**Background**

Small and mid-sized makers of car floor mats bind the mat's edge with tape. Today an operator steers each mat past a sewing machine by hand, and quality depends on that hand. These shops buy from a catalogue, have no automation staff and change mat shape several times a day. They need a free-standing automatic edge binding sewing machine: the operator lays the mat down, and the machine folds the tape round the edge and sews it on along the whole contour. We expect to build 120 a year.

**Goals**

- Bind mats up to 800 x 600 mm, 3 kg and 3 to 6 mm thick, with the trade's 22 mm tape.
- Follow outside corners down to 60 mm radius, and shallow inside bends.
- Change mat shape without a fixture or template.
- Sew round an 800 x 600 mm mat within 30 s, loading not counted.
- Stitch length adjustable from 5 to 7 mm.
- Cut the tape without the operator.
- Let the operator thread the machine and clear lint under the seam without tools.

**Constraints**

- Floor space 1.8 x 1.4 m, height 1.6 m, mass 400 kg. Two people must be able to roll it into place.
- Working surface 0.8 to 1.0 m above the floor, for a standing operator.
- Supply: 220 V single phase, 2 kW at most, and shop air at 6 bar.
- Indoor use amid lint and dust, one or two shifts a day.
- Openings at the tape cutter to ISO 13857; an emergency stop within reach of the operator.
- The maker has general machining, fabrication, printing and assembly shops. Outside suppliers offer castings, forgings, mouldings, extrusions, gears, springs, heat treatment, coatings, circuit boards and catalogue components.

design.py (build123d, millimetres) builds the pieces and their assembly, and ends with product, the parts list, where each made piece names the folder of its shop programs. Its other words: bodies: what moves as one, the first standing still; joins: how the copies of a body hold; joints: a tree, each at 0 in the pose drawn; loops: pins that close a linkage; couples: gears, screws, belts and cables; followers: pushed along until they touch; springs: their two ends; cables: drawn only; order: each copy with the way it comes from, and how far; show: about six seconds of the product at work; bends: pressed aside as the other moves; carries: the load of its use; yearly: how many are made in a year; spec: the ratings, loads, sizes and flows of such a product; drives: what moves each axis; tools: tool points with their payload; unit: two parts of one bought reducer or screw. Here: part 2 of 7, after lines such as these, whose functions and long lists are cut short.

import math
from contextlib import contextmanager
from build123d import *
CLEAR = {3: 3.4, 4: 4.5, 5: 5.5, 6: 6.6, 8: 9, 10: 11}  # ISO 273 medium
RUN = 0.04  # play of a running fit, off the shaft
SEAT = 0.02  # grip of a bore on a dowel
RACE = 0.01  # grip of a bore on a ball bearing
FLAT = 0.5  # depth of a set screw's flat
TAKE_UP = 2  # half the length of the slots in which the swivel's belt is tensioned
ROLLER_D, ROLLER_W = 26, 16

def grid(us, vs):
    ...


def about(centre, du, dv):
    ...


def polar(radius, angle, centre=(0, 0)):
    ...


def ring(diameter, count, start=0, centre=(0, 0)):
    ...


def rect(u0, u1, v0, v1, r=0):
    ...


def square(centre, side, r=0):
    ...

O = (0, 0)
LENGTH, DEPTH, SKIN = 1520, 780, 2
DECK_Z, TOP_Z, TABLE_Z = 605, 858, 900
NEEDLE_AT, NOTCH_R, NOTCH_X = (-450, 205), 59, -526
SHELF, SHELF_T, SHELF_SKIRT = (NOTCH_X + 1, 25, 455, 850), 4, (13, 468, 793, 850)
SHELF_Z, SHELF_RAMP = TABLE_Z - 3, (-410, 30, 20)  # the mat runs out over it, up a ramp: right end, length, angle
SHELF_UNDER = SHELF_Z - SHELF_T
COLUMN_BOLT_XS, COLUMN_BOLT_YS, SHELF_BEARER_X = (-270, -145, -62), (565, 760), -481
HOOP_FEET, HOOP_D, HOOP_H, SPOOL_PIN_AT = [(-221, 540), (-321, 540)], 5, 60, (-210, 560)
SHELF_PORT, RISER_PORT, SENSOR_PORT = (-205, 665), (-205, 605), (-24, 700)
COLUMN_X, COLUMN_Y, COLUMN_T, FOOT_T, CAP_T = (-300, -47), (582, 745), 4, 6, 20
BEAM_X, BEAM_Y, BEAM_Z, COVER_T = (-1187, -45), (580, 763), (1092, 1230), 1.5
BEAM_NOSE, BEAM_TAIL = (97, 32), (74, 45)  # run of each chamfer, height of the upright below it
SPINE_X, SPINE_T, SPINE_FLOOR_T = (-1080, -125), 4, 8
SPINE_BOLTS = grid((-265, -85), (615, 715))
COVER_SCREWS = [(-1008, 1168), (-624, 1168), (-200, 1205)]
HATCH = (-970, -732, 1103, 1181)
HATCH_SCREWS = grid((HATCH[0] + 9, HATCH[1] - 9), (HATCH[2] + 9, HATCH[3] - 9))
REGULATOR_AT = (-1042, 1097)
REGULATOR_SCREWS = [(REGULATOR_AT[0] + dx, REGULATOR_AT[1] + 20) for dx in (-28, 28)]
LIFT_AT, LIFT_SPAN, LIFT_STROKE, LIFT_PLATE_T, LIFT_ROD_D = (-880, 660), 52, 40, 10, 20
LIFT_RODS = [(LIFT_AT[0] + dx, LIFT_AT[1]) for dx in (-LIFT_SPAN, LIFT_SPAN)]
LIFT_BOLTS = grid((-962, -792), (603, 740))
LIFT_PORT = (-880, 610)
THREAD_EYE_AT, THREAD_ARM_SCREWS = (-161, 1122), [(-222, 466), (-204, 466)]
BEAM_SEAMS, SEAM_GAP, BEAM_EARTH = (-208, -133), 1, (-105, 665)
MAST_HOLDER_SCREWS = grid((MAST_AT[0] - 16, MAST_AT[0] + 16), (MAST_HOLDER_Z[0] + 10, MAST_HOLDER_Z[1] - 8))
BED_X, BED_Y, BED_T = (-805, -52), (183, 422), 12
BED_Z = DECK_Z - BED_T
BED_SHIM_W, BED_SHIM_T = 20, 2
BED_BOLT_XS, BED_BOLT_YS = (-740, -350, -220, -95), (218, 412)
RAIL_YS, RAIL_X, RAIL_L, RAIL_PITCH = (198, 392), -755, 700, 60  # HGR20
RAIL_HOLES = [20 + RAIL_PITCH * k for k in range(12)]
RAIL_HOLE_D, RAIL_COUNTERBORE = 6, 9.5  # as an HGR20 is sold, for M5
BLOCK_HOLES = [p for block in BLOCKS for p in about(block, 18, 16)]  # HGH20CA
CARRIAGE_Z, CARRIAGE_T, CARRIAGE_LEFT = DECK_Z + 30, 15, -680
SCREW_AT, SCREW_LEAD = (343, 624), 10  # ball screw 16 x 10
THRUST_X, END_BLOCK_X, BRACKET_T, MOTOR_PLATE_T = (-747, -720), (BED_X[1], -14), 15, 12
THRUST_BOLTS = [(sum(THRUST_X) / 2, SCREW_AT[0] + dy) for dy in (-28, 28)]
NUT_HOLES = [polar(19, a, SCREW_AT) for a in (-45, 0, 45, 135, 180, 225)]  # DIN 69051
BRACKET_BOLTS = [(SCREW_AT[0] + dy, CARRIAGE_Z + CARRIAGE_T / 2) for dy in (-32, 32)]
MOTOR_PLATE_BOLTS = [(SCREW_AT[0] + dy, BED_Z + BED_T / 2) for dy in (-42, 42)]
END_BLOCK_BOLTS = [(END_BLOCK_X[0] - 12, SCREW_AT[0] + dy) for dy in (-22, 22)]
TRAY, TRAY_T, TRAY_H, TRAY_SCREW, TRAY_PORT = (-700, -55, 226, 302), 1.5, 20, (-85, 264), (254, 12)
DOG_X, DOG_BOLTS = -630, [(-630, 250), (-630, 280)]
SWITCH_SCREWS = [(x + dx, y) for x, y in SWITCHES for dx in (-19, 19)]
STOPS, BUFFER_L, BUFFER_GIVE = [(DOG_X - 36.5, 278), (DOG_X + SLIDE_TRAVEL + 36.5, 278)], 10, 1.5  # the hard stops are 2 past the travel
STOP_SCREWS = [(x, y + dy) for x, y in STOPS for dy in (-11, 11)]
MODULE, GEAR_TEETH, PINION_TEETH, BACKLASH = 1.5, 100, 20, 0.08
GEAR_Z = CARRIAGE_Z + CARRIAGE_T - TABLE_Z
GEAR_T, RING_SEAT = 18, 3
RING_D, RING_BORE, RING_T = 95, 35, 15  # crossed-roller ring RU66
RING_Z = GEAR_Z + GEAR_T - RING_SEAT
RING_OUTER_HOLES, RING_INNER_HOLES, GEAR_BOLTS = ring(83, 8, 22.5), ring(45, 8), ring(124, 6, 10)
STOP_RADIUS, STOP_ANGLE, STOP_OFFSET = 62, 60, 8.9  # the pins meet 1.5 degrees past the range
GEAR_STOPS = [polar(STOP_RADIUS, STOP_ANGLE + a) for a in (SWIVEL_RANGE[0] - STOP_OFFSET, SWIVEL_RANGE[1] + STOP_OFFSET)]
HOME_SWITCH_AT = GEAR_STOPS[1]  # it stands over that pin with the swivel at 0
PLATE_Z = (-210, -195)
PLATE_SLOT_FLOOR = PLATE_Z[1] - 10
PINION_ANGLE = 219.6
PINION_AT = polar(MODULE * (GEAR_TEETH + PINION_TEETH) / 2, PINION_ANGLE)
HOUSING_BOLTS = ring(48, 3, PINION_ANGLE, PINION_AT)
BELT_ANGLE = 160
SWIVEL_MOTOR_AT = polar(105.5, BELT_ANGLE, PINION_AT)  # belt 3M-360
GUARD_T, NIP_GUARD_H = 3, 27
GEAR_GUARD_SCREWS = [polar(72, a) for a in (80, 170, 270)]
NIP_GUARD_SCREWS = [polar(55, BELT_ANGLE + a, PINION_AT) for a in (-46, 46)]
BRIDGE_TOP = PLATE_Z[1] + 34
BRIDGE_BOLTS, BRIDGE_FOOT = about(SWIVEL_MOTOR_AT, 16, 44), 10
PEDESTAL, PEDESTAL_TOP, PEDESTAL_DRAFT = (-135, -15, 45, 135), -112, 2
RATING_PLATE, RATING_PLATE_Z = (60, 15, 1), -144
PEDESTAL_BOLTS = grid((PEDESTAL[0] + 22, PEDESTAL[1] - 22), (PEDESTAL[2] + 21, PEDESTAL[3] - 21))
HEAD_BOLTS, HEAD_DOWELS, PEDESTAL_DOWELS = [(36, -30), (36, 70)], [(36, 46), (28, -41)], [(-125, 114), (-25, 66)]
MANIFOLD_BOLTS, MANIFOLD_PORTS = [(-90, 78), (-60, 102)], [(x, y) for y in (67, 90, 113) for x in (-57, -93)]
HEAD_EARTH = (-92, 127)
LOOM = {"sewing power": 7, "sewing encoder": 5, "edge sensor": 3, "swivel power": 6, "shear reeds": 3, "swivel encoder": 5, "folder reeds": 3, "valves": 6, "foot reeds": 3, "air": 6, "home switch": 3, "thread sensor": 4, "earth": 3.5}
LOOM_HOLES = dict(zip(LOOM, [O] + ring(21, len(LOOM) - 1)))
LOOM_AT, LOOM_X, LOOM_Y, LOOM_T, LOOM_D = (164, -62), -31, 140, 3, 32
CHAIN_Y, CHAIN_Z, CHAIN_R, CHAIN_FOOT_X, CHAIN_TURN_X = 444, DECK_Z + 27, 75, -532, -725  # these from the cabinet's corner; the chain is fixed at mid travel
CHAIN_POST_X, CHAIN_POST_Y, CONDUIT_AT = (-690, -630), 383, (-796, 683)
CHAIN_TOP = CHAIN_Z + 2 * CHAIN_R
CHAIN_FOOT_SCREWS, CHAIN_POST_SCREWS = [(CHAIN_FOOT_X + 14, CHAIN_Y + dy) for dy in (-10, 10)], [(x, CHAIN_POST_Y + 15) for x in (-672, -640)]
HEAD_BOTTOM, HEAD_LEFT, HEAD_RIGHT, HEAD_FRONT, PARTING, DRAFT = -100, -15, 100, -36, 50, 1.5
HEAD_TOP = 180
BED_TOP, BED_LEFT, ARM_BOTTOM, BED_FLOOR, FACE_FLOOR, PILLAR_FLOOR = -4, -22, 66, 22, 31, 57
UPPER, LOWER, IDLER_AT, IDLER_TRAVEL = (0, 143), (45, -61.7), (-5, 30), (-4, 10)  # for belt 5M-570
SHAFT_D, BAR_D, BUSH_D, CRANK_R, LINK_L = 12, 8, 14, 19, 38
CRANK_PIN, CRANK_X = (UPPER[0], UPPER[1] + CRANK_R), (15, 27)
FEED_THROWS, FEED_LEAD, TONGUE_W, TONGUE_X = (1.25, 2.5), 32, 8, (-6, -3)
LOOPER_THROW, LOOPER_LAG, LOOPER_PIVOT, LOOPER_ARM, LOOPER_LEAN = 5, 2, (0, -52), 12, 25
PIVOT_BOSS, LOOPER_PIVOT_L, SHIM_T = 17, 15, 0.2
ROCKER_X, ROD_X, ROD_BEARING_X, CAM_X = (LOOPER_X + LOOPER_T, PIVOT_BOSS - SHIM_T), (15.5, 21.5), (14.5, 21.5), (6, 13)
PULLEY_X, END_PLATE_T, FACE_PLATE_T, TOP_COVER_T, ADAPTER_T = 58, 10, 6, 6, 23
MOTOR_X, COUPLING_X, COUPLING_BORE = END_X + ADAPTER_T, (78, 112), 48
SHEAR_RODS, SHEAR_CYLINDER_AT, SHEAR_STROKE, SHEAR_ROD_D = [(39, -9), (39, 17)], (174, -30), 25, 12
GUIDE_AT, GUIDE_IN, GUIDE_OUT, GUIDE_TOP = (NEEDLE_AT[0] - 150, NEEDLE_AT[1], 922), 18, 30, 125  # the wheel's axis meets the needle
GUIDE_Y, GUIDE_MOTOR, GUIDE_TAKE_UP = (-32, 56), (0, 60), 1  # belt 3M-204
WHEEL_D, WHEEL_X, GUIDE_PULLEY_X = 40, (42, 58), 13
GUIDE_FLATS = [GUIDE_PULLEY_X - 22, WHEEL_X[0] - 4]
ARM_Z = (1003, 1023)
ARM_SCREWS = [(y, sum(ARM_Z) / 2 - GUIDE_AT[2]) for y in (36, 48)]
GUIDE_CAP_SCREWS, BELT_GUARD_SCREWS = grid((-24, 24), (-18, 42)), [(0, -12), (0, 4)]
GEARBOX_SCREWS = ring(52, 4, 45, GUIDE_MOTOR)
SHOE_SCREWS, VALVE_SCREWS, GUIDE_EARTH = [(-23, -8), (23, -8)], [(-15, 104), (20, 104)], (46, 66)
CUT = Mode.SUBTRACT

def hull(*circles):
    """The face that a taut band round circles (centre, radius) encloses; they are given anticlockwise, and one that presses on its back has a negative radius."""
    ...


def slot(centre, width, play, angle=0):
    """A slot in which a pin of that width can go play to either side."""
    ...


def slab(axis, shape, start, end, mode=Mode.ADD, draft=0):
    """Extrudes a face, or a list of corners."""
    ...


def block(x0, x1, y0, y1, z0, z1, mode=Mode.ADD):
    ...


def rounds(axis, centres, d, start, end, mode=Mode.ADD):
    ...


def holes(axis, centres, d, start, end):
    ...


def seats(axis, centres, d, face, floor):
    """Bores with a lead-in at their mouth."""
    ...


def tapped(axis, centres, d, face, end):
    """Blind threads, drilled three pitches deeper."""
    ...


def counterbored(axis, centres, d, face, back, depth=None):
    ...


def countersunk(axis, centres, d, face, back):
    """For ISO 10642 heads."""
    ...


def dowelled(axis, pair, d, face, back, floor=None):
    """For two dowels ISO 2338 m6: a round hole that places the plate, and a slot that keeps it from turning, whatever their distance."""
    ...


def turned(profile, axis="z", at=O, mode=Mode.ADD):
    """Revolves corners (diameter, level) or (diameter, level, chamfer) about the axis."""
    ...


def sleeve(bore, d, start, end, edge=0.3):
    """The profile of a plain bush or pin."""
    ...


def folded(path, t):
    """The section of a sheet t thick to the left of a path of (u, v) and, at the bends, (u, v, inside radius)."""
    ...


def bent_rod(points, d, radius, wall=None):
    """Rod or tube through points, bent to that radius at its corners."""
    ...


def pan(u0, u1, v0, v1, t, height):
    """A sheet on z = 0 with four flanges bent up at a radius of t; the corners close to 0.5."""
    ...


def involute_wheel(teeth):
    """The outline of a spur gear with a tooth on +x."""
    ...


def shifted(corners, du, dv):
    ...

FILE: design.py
def make_shelf():
    (x0, x1, y0, y1), (right, length, angle), z = SHELF, SHELF_RAMP, (SHELF_Z, SHELF_UNDER)
    knee = (y0 - 5, SHELF_UNDER)
    with BuildPart() as part:
        slab("z", [(x0, y0), (x1, y0, 45), (x1, y1, 45), (x0, y1, 4)], *z)
        slab("x", folded([polar(-length, angle, knee), (*knee, SHELF_T), (y0, SHELF_UNDER)], SHELF_T), x0, right)
        holes("z", grid(COLUMN_BOLT_XS, COLUMN_BOLT_YS), CLEAR[8], *z)
        countersunk("z", grid([SHELF_BEARER_X], COLUMN_BOLT_YS), 5, *z)
        holes("z", [SHELF_PORT], 70, *z)
        holes("z", [SENSOR_PORT], 9, *z)
        holes("z", THREAD_ARM_SCREWS, 4, *z)
        holes("z", HOOP_FEET, HOOP_D + 0.2, *z)
        holes("z", [SPOOL_PIN_AT], 6, *z)
    return part.part


HOOP, HOOP_R = [(0, 0, 0), *[(x, 0, HOOP_H + SHELF_T) for x in (0, -math.dist(*HOOP_FEET))], (-math.dist(*HOOP_FEET), 0, 0)], 12


def make_thread_hoop():
    return bent_rod(HOOP, HOOP_D, HOOP_R)


def make_spool_pin():
    return shoulder_screw(8, 50, 6, 11, 13, 5.5, 4)


def make_shelf_skirt():
    right, front, rear, bottom = SHELF_SKIRT
    with BuildPart() as part:
        slab("z", folded([(SHELF[0] + 4, front), (right, front, 30), (right, rear, 30), (SHELF[0] + 4, rear)], SKIN), bottom, SHELF_UNDER)
        holes("x", [(front + 45, bottom + 18)], 10, right - SKIN, right)
    return part.part


# ---------------------------------------------------------------- column and beam

COLUMN_Z = (SHELF_Z + FOOT_T, BEAM_Z[0] - CAP_T)
SPINE_Y = (BEAM_Y[0] + COVER_T, BEAM_Y[1] - COVER_T)
SPINE_TOP, SPINE_FLOOR_TOP = BEAM_Z[1] - 3, BEAM_Z[0] + SPINE_FLOOR_T
BEAM_FITTINGS = HATCH_SCREWS + REGULATOR_SCREWS + MAST_HOLDER_SCREWS + [(THREAD_EYE_AT[0], THREAD_EYE_AT[1] - 6)]
COLUMN_SENSOR_SCREWS = [(COLUMN_X[1] - 14, z) for z in (1003, 1019)]


def make_column_shell():
    (x0, x1), (y0, y1) = COLUMN_X, COLUMN_Y
    with BuildPart() as part:
        slab("z", folded([(x0, y1), (x0, y0, COLUMN_T), (x1, y0, COLUMN_T), (x1, y1)], COLUMN_T), *COLUMN_Z)
    return part.part


def make_column_back():
    with BuildPart() as part:
        slab("y", rect(COLUMN_X[0] + COLUMN_T, COLUMN_X[1] - COLUMN_T, *COLUMN_Z), COLUMN_Y[1] - COLUMN_T, COLUMN_Y[1])
        holes("y", COLUMN_SENSOR_SCREWS, 4, COLUMN_Y[1] - COLUMN_T, COLUMN_Y[1])
    return part.part


def make_column_foot():
    z = (SHELF_Z, COLUMN_Z[0])
    with BuildPart() as part:
        slab("z", rect(COLUMN_X[0] - 4, COLUMN_X[1] + 4, COLUMN_Y[0] - 4, COLUMN_Y[1] + 4, 6), *z)
        for x in COLUMN_BOLT_XS:
            slab("z", hull(((x, COLUMN_BOLT_YS[0]), 13), ((x, COLUMN_BOLT_YS[1]), 13)), *z)
        holes("z", grid(COLUMN_BOLT_XS, COLUMN_BOLT_YS), CLEAR[8], *z)
        holes("z", [SHELF_PORT], 60, *z)
    return part.part


def make_column_cap():
    z = (COLUMN_Z[1], BEAM_Z[0])
    with BuildPart() as part:
        slab("z", rect(COLUMN_X[0], COLUMN_X[1], COLUMN_Y[0] - 6, COLUMN_Y[1], 4), *z)
        holes("z", SPINE_BOLTS, 10, *z)
        holes("z", [SHELF_PORT], 60, *z)
    return part.part


def make_spine():
    y0, y1 = SPINE_Y
    with BuildPart() as part:
        slab("x", folded([(y1, BEAM_Z[0]), (y1, SPINE_TOP, SPINE_T), (y0, SPINE_TOP, SPINE_T), (y0, BEAM_Z[0])], SPINE_T), *SPINE_X)
        slab("y", rect(HATCH[0] + 20, HATCH[1] - 20, HATCH[2] + 8, HATCH[3] - 8, 8), y0, y0 + SPINE_T, CUT)
        holes("y", COVER_SCREWS, 4, y0, y1)
        holes("y", BEAM_FITTINGS, 4, y0, y0 + SPINE_T)
        holes("z", SPINE_BOLTS[:2], 22, SPINE_TOP - SPINE_T, SPINE_TOP)
        holes("z", LIFT_RODS, LIFT_ROD_D + 6, SPINE_TOP - SPINE_T, SPINE_TOP)  # for the rods' ends, when the guide is up
    return part.part


def make_spine_floor():
    z = (BEAM_Z[0], SPINE_FLOOR_TOP)
    with BuildPart() as part:
        slab("z", rect(SPINE_X[0], COLUMN_X[1] - 4, SPINE_Y[0] + SPINE_T, SPINE_Y[1] - SPINE_T), *z)
        slab("z", rect(LIFT_AT[0] - 84, LIFT_AT[0] + 84, LIFT_AT[1] - 32, LIFT_AT[1] + 32, 10), *z, CUT)
        slab("z", rect(LIFT_AT[0] - 30, LIFT_AT[0] + 30, BEAM_Y[0], LIFT_AT[1]), *z, CUT)
        holes("z", LIFT_BOLTS, 8, *z)
        holes("z", SPINE_BOLTS, CLEAR[10], *z)
        holes("z", [SHELF_PORT], 70, *z)
        holes("z", [BEAM_EARTH], 4, *z)
    return part.part


def beam_profile(radius=0):
    (x0, x1), (z0, z1) = BEAM_X, BEAM_Z
    return [(x1, z0), (x1, z0 + BEAM_TAIL[1], radius), (x1 - BEAM_TAIL[0], z1, radius), (x0 + BEAM_NOSE[0], z1, radius), (x0, z0 + BEAM_NOSE[1], radius), (x0, z0)]


def make_beam_front():
    y = (BEAM_Y[0], SPINE_Y[0])
    with BuildPart() as part:
        slab("y", beam_profile(2 * COVER_T), *y)
        slab("y", rect(HATCH[0] + 20, HATCH[1] - 20, HATCH[2] + 8, HATCH[3] - 8, 8), *y, CUT)
        holes("y", COVER_SCREWS, CLEAR[4], *y)
        holes("y", BEAM_FITTINGS, CLEAR[4], *y)
    return part.part


def make_beam_rear():
    with BuildPart() as part:
        slab("y", beam_profile(2 * COVER_T), SPINE_Y[1], BEAM_Y[1])
        holes("y", COVER_SCREWS, CLEAR[4], SPINE_Y[1], BEAM_Y[1])
    return part.part


def make_beam_top():
    with BuildPart() as part:
        slab("y", folded([(BEAM_SEAMS[0] - SEAM_GAP / 2, BEAM_Z[1]), *beam_profile(COVER_T)[3:]], COVER_T), *SPINE_Y)
    return part.part


def make_beam_lid():
    with BuildPart() as part:
        slab("z", rect(BEAM_SEAMS[0] + SEAM_GAP / 2, BEAM_SEAMS[1] - SEAM_GAP / 2, *SPINE_Y), BEAM_Z[1] - COVER_T, BEAM_Z[1])
    return part.part


def make_beam_tail():
    with BuildPart() as part:
        slab("y", folded([*beam_profile(COVER_T)[:3], (BEAM_SEAMS[1] + SEAM_GAP / 2, BEAM_Z[1])], COVER_T), *SPINE_Y)
        holes("x", [(BEAM_Y[0] + 22, BEAM_Z[0] + 14)], 9, BEAM_X[1] - COVER_T, BEAM_X[1])
    return part.part


def make_hatch():
    with BuildPart() as part:
        slab("y", rect(*HATCH, 5), BEAM_Y[0] - 3, BEAM_Y[0])
        holes("y", HATCH_SCREWS, CLEAR[4], BEAM_Y[0] - 3, BEAM_Y[0])
    return part.part


def make_regulator():
    """Its bracket lies on y = 0."""
    with BuildPart() as part:
        slab("y", rect(-35, 35, 10, 30, 3), -2, 0)
        block(-20, 20, -52, 0, -2, 0)
        block(-20, 20, -2, 0, 0, 12)
        slab("z", square((0, -30), 40, 6), -46, -2)
        turned([(0, 0), (28, 0), (28, 10), (34, 10), (32, 38, 2), (0, 38)], "z", (0, -30))
        rounds("x", [(-30, -18)], 13, -34, 40)
        holes("y", shifted(REGULATOR_SCREWS, -REGULATOR_AT[0], -REGULATOR_AT[1]), CLEAR[4], -2, 0)
        holes("y", [(0, -24)], 10, -50, -42)
    return part.part


def make_regulator_nut():
    with BuildPart() as part:
        turned(sleeve(28, 44, 0, 9, 1), "z", (0, -30))
    return part.part


def make_gauge():
    with BuildPart() as part:
        turned([(0, -43), (10, -43), (10, -50), (14, -50), (14, -54), (50, -54, 3), (50, -76, 1), (43, -76), (43, -74), (0, -74)], "y", (0, -24))
        rounds("y", [(0, -24)], 8, -75.5, -74)
    return part.part


def make_thread_eye():
    """Its leg lies on y = 0."""
    with BuildPart() as part:
        slab("x", folded([(-18, -22), (0, -22, COVER_T), (0, 0)], COVER_T), -12, 12)
        holes("y", [(0, -6)], CLEAR[4], -COVER_T, 0)
        holes("z", [(0, -12)], 5, -22, -20)
    return part.part


def make_thread_arm():
    z, eye = (SHELF_Z, SHELF_Z + SHELF_T), (-192, 388)
    (left, y), (right, _) = THREAD_ARM_SCREWS
    with BuildPart() as part:
        slab("z", hull((eye, 10), (THREAD_ARM_SCREWS[1], 8), (THREAD_ARM_SCREWS[0], 8)), *z)
        slab("z", hull((eye, 6), (((left + right) / 2 + 5, y - 20), 10)), *z, CUT)
        holes("z", THREAD_ARM_SCREWS, CLEAR[4], *z)
    return part.part


def make_column_sensor():
    with BuildPart() as part:
        slab("y", rect(COLUMN_X[1] - 22, COLUMN_X[1] + 18, 996, 1026, 2), COLUMN_Y[1], COLUMN_Y[1] + 14)
        holes("y", COLUMN_SENSOR_SCREWS, CLEAR[4], COLUMN_Y[1], COLUMN_Y[1] + 14)
    return part.part


# ---------------------------------------------------------------- guide lift and guide unit

LIFT_PLATE_Z = (BEAM_Z[0] - LIFT_PLATE_T, BEAM_Z[0])
BUSHING_D, BUSHING_L, BUSHING_FLANGE, BUSHING_CIRCLE, BUSHING_SINK = 40, 118, (62, 8), 51, 5  # TRF20
BUSHING_Z = LIFT_PLATE_Z[0] - BUSHING_FLANGE[1]
BUSHING_HOLES = [p for rod in LIFT_RODS for p in ring(BUSHING_CIRCLE, 4, 45, rod)]
LIFT_CYLINDER_HOLES = about(LIFT_AT, 14, 14)
LIFT_ROD_L = 163


def make_lift_plate():
    z = LIFT_PLATE_Z
    with BuildPart() as part:
        slab("z", rect(LIFT_BOLTS[0][0] - 14, LIFT_BOLTS[-1][0] + 14, BEAM_Y[0] - 2, LIFT_BOLTS[-1][1] + 14, 5), *z)
        holes("z", LIFT_RODS, BUSHING_D + 1, *z)
        holes("z", [LIFT_AT], 16, *z)
        holes("z", [LIFT_PORT], 34, *z)
        holes("z", BUSHING_HOLES, 5, *z)
        holes("z", LIFT_CYLINDER_HOLES, CLEAR[6], *z)
        holes("z", LIFT_BOLTS, CLEAR[8], *z)
    return part.part


def make_linear_bushing():
    """Its two ball cages stand far apart, and so bear the moment of the overhanging guide."""
    d, t = BUSHING_FLANGE
    with BuildPart() as part:
        turned([(LIFT_ROD_D + RUN, 0, 1), (d, 0, 0.5), (d, t, 0.5), (BUSHING_D, t), (BUSHING_D, BUSHING_L, 1), (LIFT_ROD_D + RUN, BUSHING_L, 1)])
        holes("z", ring(BUSHING_CIRCLE, 4, 45), CLEAR[5], 0, t)
        holes("z", ring(BUSHING_CIRCLE, 4, 45), 9, 0, BUSHING_SINK)
    return part.part


def make_lift_rod():
    with BuildPart() as part:
        turned(sleeve(0, LIFT_ROD_D, 0, LIFT_ROD_L, 1))
        tapped("z", [O], 8, 0, 20)
    return part.part


def air_cylinder(bore, rod, stroke, nose, piston):
    """Cuts the bore of a cylinder whose rod leaves at z = 0 toward -z."""
    holes("z", [O], rod + RUN, 0, nose)
    holes("z", [O], bore, nose, nose + piston + stroke)


def make_lift_cylinder():
    with BuildPart() as part:
        slab("z", square(O, 40, 5), 0, 72)
        air_cylinder(25, 12, LIFT_STROKE, 14, 10)
        holes("z", about(O, 14, 14), 6, 0, 12)
        rounds("y", [(0, 12), (0, 62)], 10, -32, -20)
    return part.part


def make_lift_piston():
    reach = ARM_Z[1] - BEAM_Z[0]
    with BuildPart() as part:
        turned([(0, reach), (12, reach, 0.5), (12, 14), (25 - RUN, 14), (25 - RUN, 24), (0, 24)])
        holes("z", [O], 6, reach, reach + 16)
    return part.part


def make_guide_arm():
    """It passes right of the lift plate's port, so that the leads hang beside it when it is up."""
    (x, y, _), (lx, ly) = GUIDE_AT, LIFT_AT
    tongue = [(x - GUIDE_IN, y + 70, 12), (x - GUIDE_IN, y + 28, 2), (x + GUIDE_IN, y + 28, 2), (x + GUIDE_IN, y + 130, 40)]
    with BuildPart() as part:
        slab("z", tongue + [(lx + 72, ly - 20, 30), (lx + 72, ly + 24, 14), (lx - 72, ly + 24, 14), (lx - 72, ly - 26, 14), (lx + 20, ly - 26, 20)], *ARM_Z)
        counterbored("z", LIFT_RODS, 8, *ARM_Z)
        counterbored("z", [LIFT_AT], 6, *ARM_Z)
        holes("x", shifted(ARM_SCREWS, y, GUIDE_AT[2]), 5, x - GUIDE_IN, x + GUIDE_IN)
    return part.part


def guide_plate(side):
    inner, outer = side * GUIDE_IN, side * GUIDE_OUT
    slab("x", [(GUIDE_Y[0], -17, 4), (32, -17, 8), (GUIDE_Y[1], 50, 8), (GUIDE_Y[1], GUIDE_TOP), (GUIDE_Y[0], GUIDE_TOP)], inner, outer)
    holes("x", [O], 22, inner, outer)
    seats("x", [O], 26 - RACE, outer, outer - side * 8)
    counterbored("x", ARM_SCREWS, 5, outer, inner)
    tapped("z", [p for p in GUIDE_CAP_SCREWS if p[0] * side > 0], 5, GUIDE_TOP, GUIDE_TOP - 11)


def make_motor_cheek():
    with BuildPart() as part:
        guide_plate(-1)
        slab("x", slot(GUIDE_MOTOR, 40.1, GUIDE_TAKE_UP, 90), -GUIDE_OUT, -GUIDE_IN, CUT)  # pilot of a 60 planetary gearbox
        for at in GEARBOX_SCREWS:
            slab("x", slot(at, CLEAR[5], GUIDE_TAKE_UP, 90), -GUIDE_OUT, -GUIDE_IN, CUT)
        holes("x", SHOE_SCREWS + VALVE_SCREWS + [GUIDE_EARTH], 4, -GUIDE_OUT, -GUIDE_IN)
    return part.part

def make_wheel_cheek():
    with BuildPart() as part:
        guide_plate(1)
        holes("x", GEARBOX_SCREWS, 8, GUIDE_IN, GUIDE_OUT)  # for the key, when the belt is tensioned
    return part.part


def make_guide_cap():
    z = (GUIDE_TOP, GUIDE_TOP + 12)
    with BuildPart() as part:
        slab("z", rect(-GUIDE_OUT, GUIDE_OUT, *GUIDE_Y, 3), *z)
        counterbored("z", GUIDE_CAP_SCREWS, 5, z[1], z[0])
        holes("z", BELT_GUARD_SCREWS, 4, *z)
    return part.part


def make_belt_guard():
    with BuildPart() as part:
        slab("x", folded([(12, GUIDE_TOP), (-26, GUIDE_TOP, SKIN), (-26, -4)], SKIN), -13, 13)
        holes("z", BELT_GUARD_SCREWS, CLEAR[4], GUIDE_TOP - SKIN, GUIDE_TOP)
    return part.part


def make_guide_shaft():
    with BuildPart() as part:
        turned([(0, -44), (10, -44, 0.5), (10, GUIDE_OUT), (14, GUIDE_OUT, 0.3), (14, WHEEL_X[0] - 8, 0.3), (10, WHEEL_X[0] - 8), (10, WHEEL_X[1], 0.5), (0, WHEEL_X[1])], "x")
        for x in GUIDE_FLATS:
            block(x - 3.5, x + 3.5, -5, 5, 5 - FLAT, 6, CUT)
    return part.part


def make_shaft_collar():
    with BuildPart() as part:
        turned([(10.02, -GUIDE_OUT, 0.3), (14, -GUIDE_OUT), (14, -GUIDE_OUT - 2), (20, -GUIDE_OUT - 2, 0.5), (20, -42, 0.5), (10.02, -42, 0.3)], "x")
        holes("z", [(-37, 0)], 4, 0, 10)
    return part.part


def make_guide_shoe():
    with BuildPart() as part:
        slab("x", rect(GUIDE_Y[0], 32, -17, 15, 3), -52, -GUIDE_OUT)
        holes("x", [O], 24, -GUIDE_OUT, -46)
        counterbored("x", SHOE_SCREWS, 4, -52, -GUIDE_OUT)
    return part.part


def cross_roller():
    """A barrel along y, whose crown lies on the wheel's circle."""
    with BuildPart() as part:
        turned([(0, -6), (5.8, -6), (7.6, -1.5), (7.6, 1.5), (5.8, 6), (0, 6)], "y")
    return part.part


def make_guide_wheel():
    """Two rows of cross rollers drive the mat along y, and let it go freely along x."""
    left, right = WHEEL_X
    with BuildPart() as part:
        turned([(10, left - 8), (22, left - 8, 0.5), (22, left), (WHEEL_D - 6, left, 1), (WHEEL_D - 6, right, 1), (10, right)], "x")
        with Locations(*[Rot(30 * k, 0, 0) * Pos((left + 4.1, right - 4.1)[k % 2], 0, WHEEL_D / 2 - 3.9) for k in range(12)]):
            add(cross_roller())
        holes("z", [(left - 4, 0)], 4, 0, 11)
    return part.part


def make_guide_gearbox():
    """Like the motors, it has its flange on z = 0 and its shaft toward +z."""
    with BuildPart() as part:
        turned([(0, -45), (62, -45, 1), (62, -22, 1), (60, -22), (60, 0, 0.5), (40, 0), (40, 3, 0.5), (0, 3)])
        holes("z", [O], 14 + RUN, -12, 3)
        holes("z", ring(52, 4, 45), 5, 0, -10)
    return part.part


def make_guide_motor():
    with BuildPart() as part:
        slab("z", square(O, 60, 7), -86, -45)
        slab("z", square(O, 60, 4), -92, -86)
        slab("z", square(O, 60, 12), -168, -92)
        chamfer(part.faces().sort_by(Axis.Z)[0].edges(), 4)
        rounds("z", about(O, 25.5, 25.5), 7, -97, -92)
        block(28, 42, -10, 10, -150, -120)
    return part.part


def make_guide_output():
    with BuildPart() as part:
        turned(sleeve(0, 14, -12, 35, 0.5))
        slab("x", rect(-2.5, 2.5, 17, 33, 2.4), 4, 9)
    return part.part


def make_lift_valve():
    with BuildPart() as part:
        slab("x", rect(-30, 34, 96, 132, 3), -48, -GUIDE_OUT)
        holes("x", VALVE_SCREWS, CLEAR[4], -48, -GUIDE_OUT)
        rounds("z", [(-39, y) for y in (-2, 20)], 12, 132, 156)
        turned([(0, 132), (8, 132), (8, 160), (20, 164), (20, 174, 2), (0, 174)], "z", (-42, -22))
    return part.part


# ---------------------------------------------------------------- slide

CARRIAGE_TOP = CARRIAGE_Z + CARRIAGE_T
BRACKET_X = (CARRIAGE_LEFT - BRACKET_T, CARRIAGE_LEFT)
MOTOR_PLATE_X = (BED_X[0] - MOTOR_PLATE_T, BED_X[0])
TRAY_FLOOR = DECK_Z + TRAY_T


def make_slide_bed():
    z = (DECK_Z, BED_Z)
    with BuildPart() as part:
        slab("z", rect(*BED_X, *BED_Y, 3), *z)
        slab("z", rect(-714, -380, SCREW_AT[0] - 27, SCREW_AT[0] + 27, 9), DECK_Z, DECK_Z - 3, CUT)
        counterbored("z", grid(BED_BOLT_XS, BED_BOLT_YS), 6, *z)
        holes("z", grid([RAIL_X + u for u in RAIL_HOLES], RAIL_YS), 5, *z)
        holes("z", THRUST_BOLTS, 6, *z)
        holes("z", SWITCH_SCREWS, 3, *z)
        holes("z", STOP_SCREWS, 5, *z)
        holes("z", [TRAY_SCREW], 4, *z)
        holes("z", END_BLOCK_BOLTS, 6, *z)
        tapped("x", MOTOR_PLATE_BOLTS, 5, BED_X[0], BED_X[0] + 14)
    return part.part


def make_bed_shim():
    """Its thickness is chosen at assembly, so that the needle plate lies flush with the table."""
    with BuildPart() as part:
        slab("z", rect(*BED_X, -BED_SHIM_W / 2, BED_SHIM_W / 2, 3), 0, BED_SHIM_T)
        holes("z", grid(BED_BOLT_XS, [0]), CLEAR[6], 0, BED_SHIM_T)
    return part.part


def make_rail():
    with BuildPart() as part:
        slab("x", [(-10, 0), (10, 0), (10, 7), (7, 10), (7, 12), (10, 15), (8, 17.5), (-8, 17.5), (-10, 15), (-7, 12), (-7, 10), (-10, 7)], 0, RAIL_L)
        holes("z", grid(RAIL_HOLES, [0]), RAIL_HOLE_D, 17.5, 0)
        holes("z", grid(RAIL_HOLES, [0]), RAIL_COUNTERBORE, 17.5, 9)
    return part.part


def make_rail_block():
    with BuildPart() as part:
        slab("x", rect(-22, 22, 4.6, 30, 1.5), -25, 25)
        slab("x", rect(-21.5, 21.5, 4.6, 29, 2), -38.5, 38.5)
        slab("x", [(-10.05, 0), (10.05, 0), (10.05, 7.03), (7.05, 10.03), (7.05, 11.97), (10.05, 14.97), (8.03, 17.55), (-8.03, 17.55), (-10.05, 14.97), (-7.05, 11.97), (-7.05, 10.03), (-10.05, 7.03)], -40, 40, CUT)
        holes("z", about(O, 18, 16), 5, 30, 24)
    return part.part


def make_carriage():
    x, y = NEEDLE_AT
    z, notch = (CARRIAGE_TOP, CARRIAGE_Z), (SCREW_AT[0] - 17, SCREW_AT[0] + 17)
    corners = [(CARRIAGE_LEFT, 172, 5), (x - 90, 172, 12), (x - 48, y - 74, 12), (x + 41, y - 74, 12), (x + 76, y - 25, 12), (x + 76, y + 45, 12), (x - 62, 345, 20), (x - 62, 416, 8), (CARRIAGE_LEFT, 416, 5)]
    with BuildPart() as part:
        slab("z", corners + [(CARRIAGE_LEFT, notch[1]), (CARRIAGE_LEFT + 40, notch[1], 8), (CARRIAGE_LEFT + 40, notch[0], 8), (CARRIAGE_LEFT, notch[0])], *z)
        counterbored("z", BLOCK_HOLES + DOG_BOLTS, 5, *z, 6.5)
        holes("z", shifted(GEAR_BOLTS, x, y), 6, *z)
        holes("z", CHAIN_POST_SCREWS, 5, *z)
        seats("z", [NEEDLE_AT], 16 - SEAT, *z)
        tapped("x", BRACKET_BOLTS, 5, CARRIAGE_LEFT, CARRIAGE_LEFT + 12)
    return part.part


def make_dog():
    with BuildPart() as part:
        slab("z", rect(DOG_X - 16, DOG_X + 16, 234, 296, 2), CARRIAGE_Z - 15, CARRIAGE_Z)
        holes("z", DOG_BOLTS, 5, CARRIAGE_Z - 15, CARRIAGE_Z)
    return part.part


def make_nut_bracket():
    y = SCREW_AT[0]
    with BuildPart() as part:
        slab("x", [(y - 27, DECK_Z + 1, 3), (y + 27, DECK_Z + 1, 3), (y + 27, CARRIAGE_Z, 4), (y + 39, CARRIAGE_Z, 2), (y + 39, CARRIAGE_TOP, 2), (y - 39, CARRIAGE_TOP, 2), (y - 39, CARRIAGE_Z, 2), (y - 27, CARRIAGE_Z, 4)], *BRACKET_X)
        seats("x", [SCREW_AT], 28, *BRACKET_X)  # body of an SFU1610 nut
        holes("x", NUT_HOLES, 5, *BRACKET_X)
        holes("x", BRACKET_BOLTS, CLEAR[5], *BRACKET_X)
    return part.part


def make_thrust_block():
    (x0, x1), y = THRUST_X, SCREW_AT[0]
    with BuildPart() as part:
        slab("x", [(y - 36, DECK_Z), (y + 36, DECK_Z), (y + 36, DECK_Z + 14, 2), (y + 19, DECK_Z + 14, 4), (y + 19, DECK_Z + 38, 6), (y - 19, DECK_Z + 38, 6), (y - 19, DECK_Z + 14, 4), (y - 36, DECK_Z + 14, 2)], x0, x1)
        holes("x", [SCREW_AT], 24, x0, x1)
        seats("x", [SCREW_AT], 28 - RACE, x0, x0 + 8)
        seats("x", [SCREW_AT], 28 - RACE, x1, x1 - 8)
        holes("z", THRUST_BOLTS, CLEAR[6], DECK_Z, DECK_Z + 14)
    return part.part


def make_end_block():
    (x0, x1), y = END_BLOCK_X, SCREW_AT[0]
    with BuildPart() as part:
        slab("z", rect(x0, x1, y - 38, y + 38, 3), DECK_Z, DECK_Z + 44)
        slab("z", rect(x0 - 20, x1, y - 38, y + 38, 3), DECK_Z, DECK_Z + 5)
        block(x0, x1, y - 38, y + 38, DECK_Z, DECK_Z + BED_SHIM_T, CUT)  # it clears the deck with the thinnest shims
        holes("x", [SCREW_AT], 20, x0, x0 + 16)
        seats("x", [SCREW_AT], 26 - RACE, x0, x0 + 9)
        holes("z", END_BLOCK_BOLTS, CLEAR[6], DECK_Z, DECK_Z + 5)
    return part.part


def make_motor_plate():
    y = SCREW_AT[0]
    with BuildPart() as part:
        slab("x", rect(y - 50, y + 50, BED_Z + 0.5, 660, 3), *MOTOR_PLATE_X)
        seats("x", [SCREW_AT], 50, *MOTOR_PLATE_X)  # pilot of a 60 servo
        holes("x", ring(70, 4, 45, SCREW_AT), 5, *MOTOR_PLATE_X)
        holes("x", MOTOR_PLATE_BOLTS, CLEAR[5], *MOTOR_PLATE_X)
    return part.part


def make_ball_screw():
    tail, end = MOTOR_PLATE_X[0] + 34, END_BLOCK_X[0]
    with BuildPart() as part:
        turned([(0, tail), (10, tail, 0.5), (10, tail + 18), (12, tail + 18, 0.5), (12, THRUST_X[1]), (16, THRUST_X[1]), (16, end - 3), (14, end - 3), (14, end), (10, end), (10, end + 11, 0.5), (0, end + 11)], "x")
    return part.part


def make_ball_nut():
    x = BRACKET_X[0]
    with BuildPart() as part:
        turned([(16 + RUN, x - 10), (48, x - 10), (48, x), (28, x), (28, x + 47, 0.5), (16 + RUN, x + 47)], "x")
        for side in (-1, 1):
            block(x - 10, x, -30, 30, side * 20, side * 30, CUT)
        holes("x", shifted(NUT_HOLES, -SCREW_AT[0], -SCREW_AT[1]), CLEAR[5], x - 10, x)
    return part.part


def make_bearing_spacer():
    """It is a little shorter than the block's shoulder, which sets the pair's preload."""
    with BuildPart() as part:
        turned(sleeve(12.1, 16, 0, THRUST_X[1] - THRUST_X[0] - 2 * 8 - SEAT))
    return part.part


def make_screw_spacer():
    with BuildPart() as part:
        turned(sleeve(12.1, 16, 0, 4))
    return part.part


def make_coupling():
    with BuildPart() as part:
        turned([(14, 0), (30, 0, 0.5), (30, 13), (26, 13), (26, 23), (30, 23), (30, 36, 0.5), (10, 36), (10, 18), (14, 18)])
    return part.part


def make_lint_tray():
    with BuildPart() as part:
        pan(*TRAY, TRAY_T, TRAY_H)
        holes("z", SWITCH_SCREWS, CLEAR[3], 0, TRAY_T)
        holes("z", STOP_SCREWS, CLEAR[5], 0, TRAY_T)
        holes("z", [TRAY_SCREW], CLEAR[4], 0, TRAY_T)
        holes("x", [TRAY_PORT], 10, TRAY[0], TRAY[0] + TRAY_T)
    return part.part


def make_stop_block():
    with BuildPart() as part:
        slab("z", rect(-10, 10 + BUFFER_L - BUFFER_GIVE, -18, 18, 2), 0, 25)
        slab("z", rect(10, 30, -10, 10, 2.1), 0, 25, CUT)  # its horns are the hard stop
        counterbored("z", [(0, -11), (0, 11)], 5, 25, 0)
        holes("x", [(0, 17)], 5, -10, 10)
    return part.part


def make_buffer():
    with BuildPart() as part:
        turned([(0, -10), (5, -10, 0.5), (5, 0), (15, 0), (15, BUFFER_L, 1.5), (0, BUFFER_L)])
    return part.part


def make_limit_switch():
    with BuildPart() as part:
        slab("z", rect(-14, 14, -9, 9, 2), 0, 10)
        slab("z", rect(-23, 23, -5, 5, 2), 0, 3)
        holes("z", [(-19, 0), (19, 0)], CLEAR[3], 0, 3)
    return part.part


def make_chain_foot():
    x = CHAIN_FOOT_X
    with BuildPart() as part:
        slab("y", folded([(x - LOOM_T, CHAIN_Z + 22), (x - LOOM_T, DECK_Z, LOOM_T), (x + 22, DECK_Z)], LOOM_T), CHAIN_Y - 21, CHAIN_Y + 21)
        holes("x", [(CHAIN_Y, CHAIN_Z)], LOOM_D, x - LOOM_T, x)
        holes("z", CHAIN_FOOT_SCREWS, CLEAR[4], DECK_Z, DECK_Z + LOOM_T)
    return part.part


def make_chain_post():
    """The chain ends on its side flange, and the conduit starts at the end of its arm."""
    (left, right), y, top, (x, z) = CHAIN_POST_X, CHAIN_POST_Y, CHAIN_TOP + 22, CONDUIT_AT
    with BuildPart() as part:
        slab("x", folded([(y, top), (y, CARRIAGE_TOP, LOOM_T), (y + 26, CARRIAGE_TOP)], LOOM_T), left + 8, right)
        slab("z", folded([(left - LOOM_T, CHAIN_Y + 22), (left - LOOM_T, y, LOOM_T), (left + 8, y)], LOOM_T), z + 36, top)
        slab("y", [(x - 22, z - 21, 6), (left + 8, z - 21), (left + 8, z + 24), (x - 22, z + 24, 6)], y, y + LOOM_T)
        holes("x", [(CHAIN_Y, CHAIN_TOP)], LOOM_D, left - LOOM_T, left)
        holes("y", [CONDUIT_AT], LOOM_D, y, y + LOOM_T)
        holes("z", CHAIN_POST_SCREWS, CLEAR[5], CARRIAGE_TOP, CARRIAGE_TOP + LOOM_T)
    return part.part


def servo_case(side, length, pilot, bolt_circle, bolt, shaft, flange):
    with BuildPart() as part:
        slab("z", square(O, side, 4), -flange, 0)
        slab("z", square(O, side), -length, -flange)
        holes("z", about(O, side / 2, side / 2), 2 * (side / math.sqrt(2) - bolt_circle / 2 + bolt + 1), -length, -flange)
        rounds("z", [O], pilot, 0, 3)
        block(side / 2, side / 2 + 14, -11, 11, -length + 4, -length + 44)
        holes("z", ring(bolt_circle, 4, 45), CLEAR[bolt], -flange, 0)
        holes("z", [O], shaft + RUN, -20, 3)
    return part.part


def make_servo_400():
    return servo_case(60, 106, 50, 70, 5, 14, 7)


def make_servo_400_rotor():
    with BuildPart() as part:
        turned(sleeve(0, 14, -20, 30, 0.5))
        block(-7, 7, 7 - FLAT, 7, 4, 30, CUT)
    return part.part


def make_sewing_motor():
    return servo_case(80, 78, 70, 90, 6, 19, 8)


def make_sewing_encoder():
    with BuildPart() as part:
        slab("z", square(O, 78, 24), -100, -78)
        chamfer(part.faces().sort_by(Axis.Z)[0].edges(), 5)
        holes("z", ring(90, 4, 45), 13, -100, -78)
    return part.part


def make_sewing_rotor():
    with BuildPart() as part:
        turned(sleeve(0, 19, -20, 35, 0.5))
        slab("x", rect(-3, 3, 12, 33, 2.9), 8, 12)  # key 6 x 6
    return part.part


# ---------------------------------------------------------------- swivel

GEAR_TOP, RING_TOP = GEAR_Z + GEAR_T, RING_Z + RING_T
HOUSING_Z = (GEAR_TOP + 5, PLATE_Z[1])
SWIVEL_BELT_Z = PLATE_Z[1] + 4


def make_swivel_gear():
    with BuildPart() as part:
        slab("z", involute_wheel(GEAR_TEETH), GEAR_Z, GEAR_TOP)
        seats("z", [O], RING_D, GEAR_TOP, RING_Z)
        holes("z", [O], 68, RING_Z, RING_Z - 2)
        seats("z", [O], 16, GEAR_Z, RING_Z - 2)
        holes("z", RING_OUTER_HOLES, 4, RING_Z, GEAR_Z)
        counterbored("z", GEAR_BOLTS, 6, GEAR_TOP, GEAR_Z)
        holes("z", GEAR_STOPS, 8 - SEAT, GEAR_TOP, GEAR_Z)
    return part.part


def make_outer_ring():
    with BuildPart() as part:
        turned([(64, 0), (RING_D, 0, 0.6), (RING_D, RING_T, 0.6), (64, RING_T), (64, 11), (71, RING_T / 2), (64, 4)])
        counterbored("z", RING_OUTER_HOLES, 4, RING_T, 0)
    return part.part


def make_inner_ring():
    with BuildPart() as part:
        turned([(RING_BORE, 0, 0.6), (63.9, 0), (63.9, 4.03), (70.9, RING_T / 2), (63.9, 10.97), (63.9, RING_T), (RING_BORE, RING_T, 0.6)])
        holes("z", RING_INNER_HOLES, 4, 0, RING_T)
    return part.part


def make_swivel_hub():
    d, low, high = RING_BORE - RUN, RING_TOP - 5, PLATE_Z[0] + 5
    with BuildPart() as part:
        turned([(0, low), (d, low, 0.5), (d, RING_TOP), (60, RING_TOP, 0.5), (60, PLATE_Z[0], 0.5), (30 - RUN, PLATE_Z[0]), (30 - RUN, high, 0.5), (0, high)])
        holes("z", RING_INNER_HOLES, CLEAR[4], RING_TOP, PLATE_Z[0])
    return part.part


def make_swivel_plate():
    z = PLATE_Z[::-1]
    with BuildPart() as part:
        slab("z", [(42, -104, 3), (42, 80, 10), (-12, 142, 10), (-140, 142, 10), (-204, 36, 10), (-200, -74, 10), (-110, -172, 20), (-36, -156, 20)], *z)
        seats("z", [O], 30, PLATE_Z[0], PLATE_Z[0] + 6)
        counterbored("z", RING_INNER_HOLES, 4, *z, 3)
        seats("z", [PINION_AT], 36, *PLATE_Z)
        holes("z", HOUSING_BOLTS + BRIDGE_BOLTS, 5, *z)
        holes("z", GEAR_GUARD_SCREWS + NIP_GUARD_SCREWS, 4, *z)
        holes("z", PEDESTAL_BOLTS, CLEAR[8], *z)
        dowelled("z", PEDESTAL_DOWELS, 6, *z, PLATE_SLOT_FLOOR)
        holes("z", [HOME_SWITCH_AT], 8.5, *z)
        holes("z", [polar(STOP_RADIUS, STOP_ANGLE)], 8 - SEAT, PLATE_Z[0], PLATE_Z[0] + 9)
    return part.part


def make_pinion_housing():
    (low, top), seat = HOUSING_Z, 28 - RACE
    with BuildPart() as part:
        turned([(seat, low, 0.5), (36, low, 0.5), (36, PLATE_Z[0] - 6), (58, PLATE_Z[0] - 6, 0.5), (58, PLATE_Z[0], 0.5), (36 - RUN, PLATE_Z[0]), (36 - RUN, top, 0.5), (seat, top, 0.5), (seat, top - 8), (24, top - 8), (24, low + 8), (seat, low + 8)])
        holes("z", ring(48, 3, PINION_ANGLE), CLEAR[5], PLATE_Z[0] - 6, PLATE_Z[0])
    return part.part


def make_pinion():
    low, shoulder, top = GEAR_Z + 6, HOUSING_Z[0], SWIVEL_BELT_Z + 27
    with BuildPart() as part:
        slab("z", involute_wheel(PINION_TEETH), low, GEAR_TOP + 1)
        turned([(0, GEAR_TOP), (16, GEAR_TOP), (16, shoulder), (12, shoulder), (12, top, 0.5), (0, top)])
        block(6 - FLAT, 7, -6, 6, top - 9, top, CUT)
    return part.part


def make_gear_guard():
    """It turns with the head, and covers the mesh and the stop pins."""
    top, low, r, pinion_r = PLATE_Z[0], GEAR_Z + 4, 84, 32
    with BuildPart() as part:
        rounds("z", [PINION_AT], 2 * (pinion_r + GUARD_T), low - GUARD_T, low)
        holes("z", [O], MODULE * GEAR_TEETH + 8, low - GUARD_T, low)
        slab("z", hull((O, r + GUARD_T), (PINION_AT, pinion_r + GUARD_T)), low, top)
        slab("z", hull((O, r), (PINION_AT, pinion_r)), low, top - GUARD_T, CUT)
        holes("z", [O], 62, low, top)
        holes("z", [PINION_AT], 60, low, top)
        holes("z", [polar(STOP_RADIUS, STOP_ANGLE), PEDESTAL_BOLTS[2]], 15, low, top)
        holes("z", [HOME_SWITCH_AT], 17, low, top)
        holes("z", GEAR_GUARD_SCREWS, CLEAR[4], low, top)
        holes("y", [(0, GEAR_TOP - 4)], 6, 0, -100)  # for the grease gun
    return part.part


def make_nip_guard():
    """It covers the belt's runs, from the motor bridge to past where they meet the hub pulley."""
    low, top, end = PLATE_Z[1], PLATE_Z[1] + NIP_GUARD_H, polar(-8, BELT_ANGLE, PINION_AT)
    open_side = [polar(60, BELT_ANGLE + a, end) for a in (90, 150, 210, 270)]
    with BuildPart() as part:
        slab("z", hull((PINION_AT, 40 + GUARD_T), (SWIVEL_MOTOR_AT, 17 + GUARD_T)), low, top)
        slab("z", hull(*[(at, 5.5) for at in NIP_GUARD_SCREWS]), low, top)
        fillet(part.edges(Select.NEW).filter_by(Axis.Z), 1.5)
        slab("z", hull((PINION_AT, 40), (SWIVEL_MOTOR_AT, 17)), low, top - GUARD_T, CUT)
        slab("z", square((SWIVEL_MOTOR_AT[0] - 17 + TAKE_UP, SWIVEL_MOTOR_AT[1]), 100), low, top, CUT)
        slab("z", open_side, low, top, CUT)
        block(PINION_AT[0] + 6, 0, -100, 0, low, top, CUT)
        holes("z", [PINION_AT], 62, low, top)
        holes("z", NIP_GUARD_SCREWS, CLEAR[4], low, top)
    return part.part


def timing_pulley(d, bore, width, hub, hub_d, screw, flange=3):
    """The belt's lane starts 1 above z = 0; the set screw lies along +x in the hub."""
    rim = d + 2 * flange  # the teeth of pulleys and belts are not drawn
    with BuildPart() as part:
        turned([(bore, 0, 0.3), (rim, 0), (rim, 1), (d, 1), (d, width + 2), (rim, width + 2), (rim, width + 3), (hub_d, width + 3), (hub_d, width + 3 + hub, 0.5), (bore, width + 3 + hub, 0.3)])
        holes("x", [(0, width + 3 + hub / 2)], screw, 0, hub_d / 2)
    return part.part


def timing_belt(d0, d1, centres, width, t):
    with BuildPart() as part:
        slab("z", hull((O, d0 / 2 + t), ((centres, 0), d1 / 2 + t)), 1.5, width + 1.5)
        slab("z", hull((O, d0 / 2), ((centres, 0), d1 / 2)), 1.5, width + 1.5, CUT)
    return part.part


def make_hub_pulley():
    return timing_pulley(68, 12, 15, 9, 30, 5, 2)


def make_hub_spacer():
    with BuildPart() as part:
        turned(sleeve(12.1, 16, 0, SWIVEL_BELT_Z - PLATE_Z[1]))
    return part.part


def make_motor_pulley():
    return timing_pulley(22.2, 14, 15, 8, 24, 4)


def make_swivel_belt():
    return timing_belt(68, 22.2, math.dist(PINION_AT, SWIVEL_MOTOR_AT), 15, 1.5)


def make_guide_pulley():
    return timing_pulley(26, 10, 15, 8, 22, 4, 2.5)


def make_gearbox_pulley():
    with BuildPart() as part:
        add(timing_pulley(26, 14, 15, 8, 24, 4, 2.5))
        block(-9.3, 0, -2.5, 2.5, 0, 26, CUT)  # for a key DIN 6885 5 x 5
    return part.part


def make_guide_belt():
    return timing_belt(26, 26, GUIDE_MOTOR[1], 15, 1.5)


def make_upper_pulley():
    return timing_pulley(46.6, SHAFT_D, 15, 10, 30, 5)


def make_lower_pulley():
    """It has no flanges, so that the belt slides on with the upper pulley, and no hub; its set screw lies between the teeth."""
    with BuildPart() as part:
        turned(sleeve(14, 46.6, 0, 18, 0.5))
        holes("x", [(0, 9)], 5, 0, 24)
    return part.part


def make_head_belt():
    x, r, t = (PULLEY_X + 1.5, PULLEY_X + 16.5), 46.6 / 2, 2
    with BuildPart() as part:
        slab("x", hull((LOWER, r + t), (UPPER, r + t), (IDLER_AT, -ROLLER_D / 2)), *x)
        slab("x", hull((LOWER, r), (UPPER, r), (IDLER_AT, -ROLLER_D / 2 - t)), *x, CUT)
    return part.part


def make_motor_bridge():
    (x, y), foot = SWIVEL_MOTOR_AT, PLATE_Z[1] + BRIDGE_FOOT
    with BuildPart() as part:
        slab("z", rect(x - 31, x + 31, y - 51, y + 51, 5), PLATE_Z[1], foot)
        block(x - 31, x + 31, y - 37, y + 37, foot, BRIDGE_TOP)
        block(x - 31, x + 31, y - 32, y + 32, PLATE_Z[1], BRIDGE_TOP - 9, CUT)
        block(x + 24, x + 31, y - 51, y, PLATE_Z[1], BRIDGE_TOP - 9, CUT)
        seats("z", [SWIVEL_MOTOR_AT], 50, BRIDGE_TOP, PLATE_Z[1])  # pilot of a 60 servo
        holes("z", ring(70, 4, 45, SWIVEL_MOTOR_AT), 5, BRIDGE_TOP, BRIDGE_TOP - 9)
        for at in BRIDGE_BOLTS:
            slab("z", slot(at, CLEAR[5], TAKE_UP, BELT_ANGLE), PLATE_Z[1], foot, CUT)
    return part.part


def make_home_switch():
    with BuildPart() as part:
        turned(sleeve(0, 8, 0, 40, 0.5))
    return part.part


PEDESTAL_PARTING = PLATE_Z[1] + 16


def pedestal_body(stock=0):
    """It is parted at the top of its band."""
    x0, x1, y0, y1 = PEDESTAL
    with BuildPart() as part:
        slab("z", rect(x0, x1, y0, y1, 22), PEDESTAL_PARTING, PEDESTAL_TOP + stock, draft=PEDESTAL_DRAFT)
        slab("z", rect(x0 - 4, x1 + 4, y0 - 4, y1 + 4, 26), PEDESTAL_PARTING, PLATE_Z[1] - stock, draft=PEDESTAL_DRAFT)
    return part.part


def pedestal_hollow():
    """A cross between the four bolt bosses."""
    x0, x1, y0, y1 = PEDESTAL
    x, y = (x0 + x1) / 2, (y0 + y1) / 2
    quarter = [(50, 12, 6), (26, 12, 7), (26, 36, 8)]
    corners = [(x + sx * u, y + sy * v, r) for sx, sy in ((1, 1), (-1, 1), (-1, -1), (1, -1)) for u, v, r in quarter[:: sx * sy]]
    with BuildPart() as part:
        slab("z", corners, PLATE_Z[1] - 3, PEDESTAL_TOP - 10, draft=1.5)
        fillet(part.faces().sort_by(Axis.Z)[-1].edges(), 3)
    return part.part


def make_pedestal():
    with BuildPart() as part:
        add(pedestal_body())
        add(pedestal_hollow(), mode=CUT)
        tapped("z", PEDESTAL_BOLTS, 8, PLATE_Z[1], PLATE_Z[1] + 18)
        tapped("z", PEDESTAL_BOLTS, 8, PEDESTAL_TOP, PEDESTAL_TOP - 18)
        holes("z", PEDESTAL_DOWELS, 6 - SEAT / 2, PLATE_Z[1], PLATE_Z[1] + 10)
        holes("z", PEDESTAL_DOWELS, 6 - SEAT / 2, PEDESTAL_TOP, PEDESTAL_TOP - 10)
    return part.part


def make_rating_plate():
    width, height, thickness = RATING_PLATE
    with BuildPart() as part:
        slab("z", rect(-width / 2, width / 2, -height / 2, height / 2, 1.5), 0, thickness)
    return part.part


def make_head_plate():
    z = (HEAD_BOTTOM, PEDESTAL_TOP)
    x0, x1, y0, y1 = PEDESTAL
    with BuildPart() as part:
        slab("z", [(x0 + 2, y0 + 2, 18), (-50, y0 + 2, 20), (-16, -54, 8), (60, -54, 8), (HEAD_RIGHT - 4, -20, 8), (HEAD_RIGHT - 4, 82, 8), (x1, y1 - 2, 18), (x0 + 2, y1 - 2, 18)], *z)
        holes("z", PEDESTAL_BOLTS, CLEAR[8], *z)
        holes("z", HEAD_BOLTS, CLEAR[8], *z)
        dowelled("z", HEAD_DOWELS, 6, *z)
        dowelled("z", PEDESTAL_DOWELS, 6, *z)
        holes("z", SHEAR_RODS, SHEAR_ROD_D + 3, *z)
        holes("z", MANIFOLD_BOLTS + [HEAD_EARTH], 4, *z)
    return part.part


def make_loom_bracket():
    """The conduit meets its side flange along the circle on which the head turns."""
    (y, z), bolts, left, right = LOOM_AT, PEDESTAL_BOLTS[2:], LOOM_X - 36, LOOM_X - 6
    strap = (bolts[0][0] - 11, bolts[0][0] + 11)
    with BuildPart() as part:
        slab("x", folded([(LOOM_Y - 15, HEAD_BOTTOM), (LOOM_Y, HEAD_BOTTOM, LOOM_T), (LOOM_Y, z + 21)], LOOM_T), left, strap[1])
        block(right, strap[1], LOOM_Y - LOOM_T, LOOM_Y, z - 24, z + 21, CUT)
        slab("z", folded([(right, LOOM_Y - LOOM_T), (LOOM_X + LOOM_T, LOOM_Y - LOOM_T, LOOM_T), (LOOM_X + LOOM_T, y + 21)], LOOM_T), z - 21, z + 21)
        slab("z", rect(*strap, bolts[0][1] - 12, LOOM_Y - 10), HEAD_BOTTOM, HEAD_BOTTOM + LOOM_T)
        holes("z", bolts, CLEAR[8], HEAD_BOTTOM, HEAD_BOTTOM + LOOM_T)
        holes("x", [LOOM_AT], LOOM_D, LOOM_X, LOOM_X + LOOM_T)
    return part.part

def make_cable_clamp():
    """Its flange lies on z = 0."""
    with BuildPart() as part:
        turned([(0, 8), (LOOM_D + 4, 8, 2), (LOOM_D + 4, 0), (LOOM_D + 0.2, 0), (LOOM_D + 0.2, -LOOM_T), (LOOM_D + 3, -LOOM_T), (LOOM_D - 2, -9), (0, -9)])
        for lead, d in LOOM.items():
            holes("z", [LOOM_HOLES[lead]], d, -9, 8)
    return part.part


def make_manifold():
    with BuildPart() as part:
        block(-100, -50, 60, 120, 0, 14)
        for y in (69, 90, 111):
            slab("z", rect(-84, -66, y - 8, y + 8, 2), 14, 48)
        rounds("z", MANIFOLD_PORTS, 8, 14, 26)
        holes("z", MANIFOLD_BOLTS, CLEAR[4], 0, 14)
    return part.part


# ---------------------------------------------------------------- sewing head

PILLAR = [(-40, HEAD_BOTTOM - 4, 6), (87, HEAD_BOTTOM - 4, 6), (87, -74, 60), (38, 132, 80), (38, HEAD_TOP + 4, 18), (-40, HEAD_TOP + 4, 18)]
ARM = [(-40, ARM_BOTTOM, 14), (38, ARM_BOTTOM, 14), (38, HEAD_TOP + 4, 18), (-40, HEAD_TOP + 4, 18)]
BED = [(-50, HEAD_BOTTOM - 4, 6), (83, HEAD_BOTTOM - 4, 6), (83, 0, 8), (-50, 0, 8)]
BED_RECESS = [(-38, -91, 11), (74, -91, 11), (74, -8, 11), (51, -8), (51, 10), (-26.5, 10), (-26.5, -8), (-38, -8, 11)]  # its roof shuts the way under the needle plate's tongue
LINK_RELIEF, PIVOT_BOSS_D = 22, 12
LOWER_BUSH_Z, UPPER_BUSH_Z, UPPER_FLAT = (ARM_BOTTOM, 76.5), (171, 186), PULLEY_X + 23
CRANK_SCREW_X, ECCENTRIC_SCREW_X, LOWER_FLAT = sum(CRANK_X) / 2, (TONGUE_X[1] + CAM_X[0]) / 2, PULLEY_X + 9
KEY_W, KEY_L, KEY_FLOOR = 5, 12, 4
KEYWAY = slot((COUPLING_X[0] + 1 + KEY_L / 2, 0), KEY_W, (KEY_L - KEY_W) / 2)


def head_casting(stock=0):
    """Parted across the shafts, so that its three cavities draw without cores."""
    with BuildPart() as part:
        slab("x", PILLAR, PARTING, HEAD_RIGHT + stock, draft=DRAFT)
        slab("x", ARM, PARTING, HEAD_LEFT - stock, draft=DRAFT)
        slab("x", BED, PARTING, BED_LEFT - stock, draft=DRAFT)
        slab("x", hull((LOWER, 30), (UPPER, 30)), PILLAR_FLOOR + 46, PILLAR_FLOOR, CUT, DRAFT)
        slab("x", hull((LOWER, 29), ((-13, 40), 14), ((-13, -74), 14)), PILLAR_FLOOR + 46, PILLAR_FLOOR, CUT, DRAFT)
        slab("x", rect(-29, 29, 75.5, 172, 16), HEAD_LEFT - 3, FACE_FLOOR, CUT, DRAFT)
        slab("x", rect(-36, 72, -89, -10, 13), BED_LEFT - 3, BED_FLOOR - 2, CUT, DRAFT)
        turned([(0, BED_FLOOR), (PIVOT_BOSS_D + 5, BED_FLOOR), (PIVOT_BOSS_D + 4, PIVOT_BOSS - 2), (0, PIVOT_BOSS - 2)], "x", LOOPER_PIVOT)
    return part.part
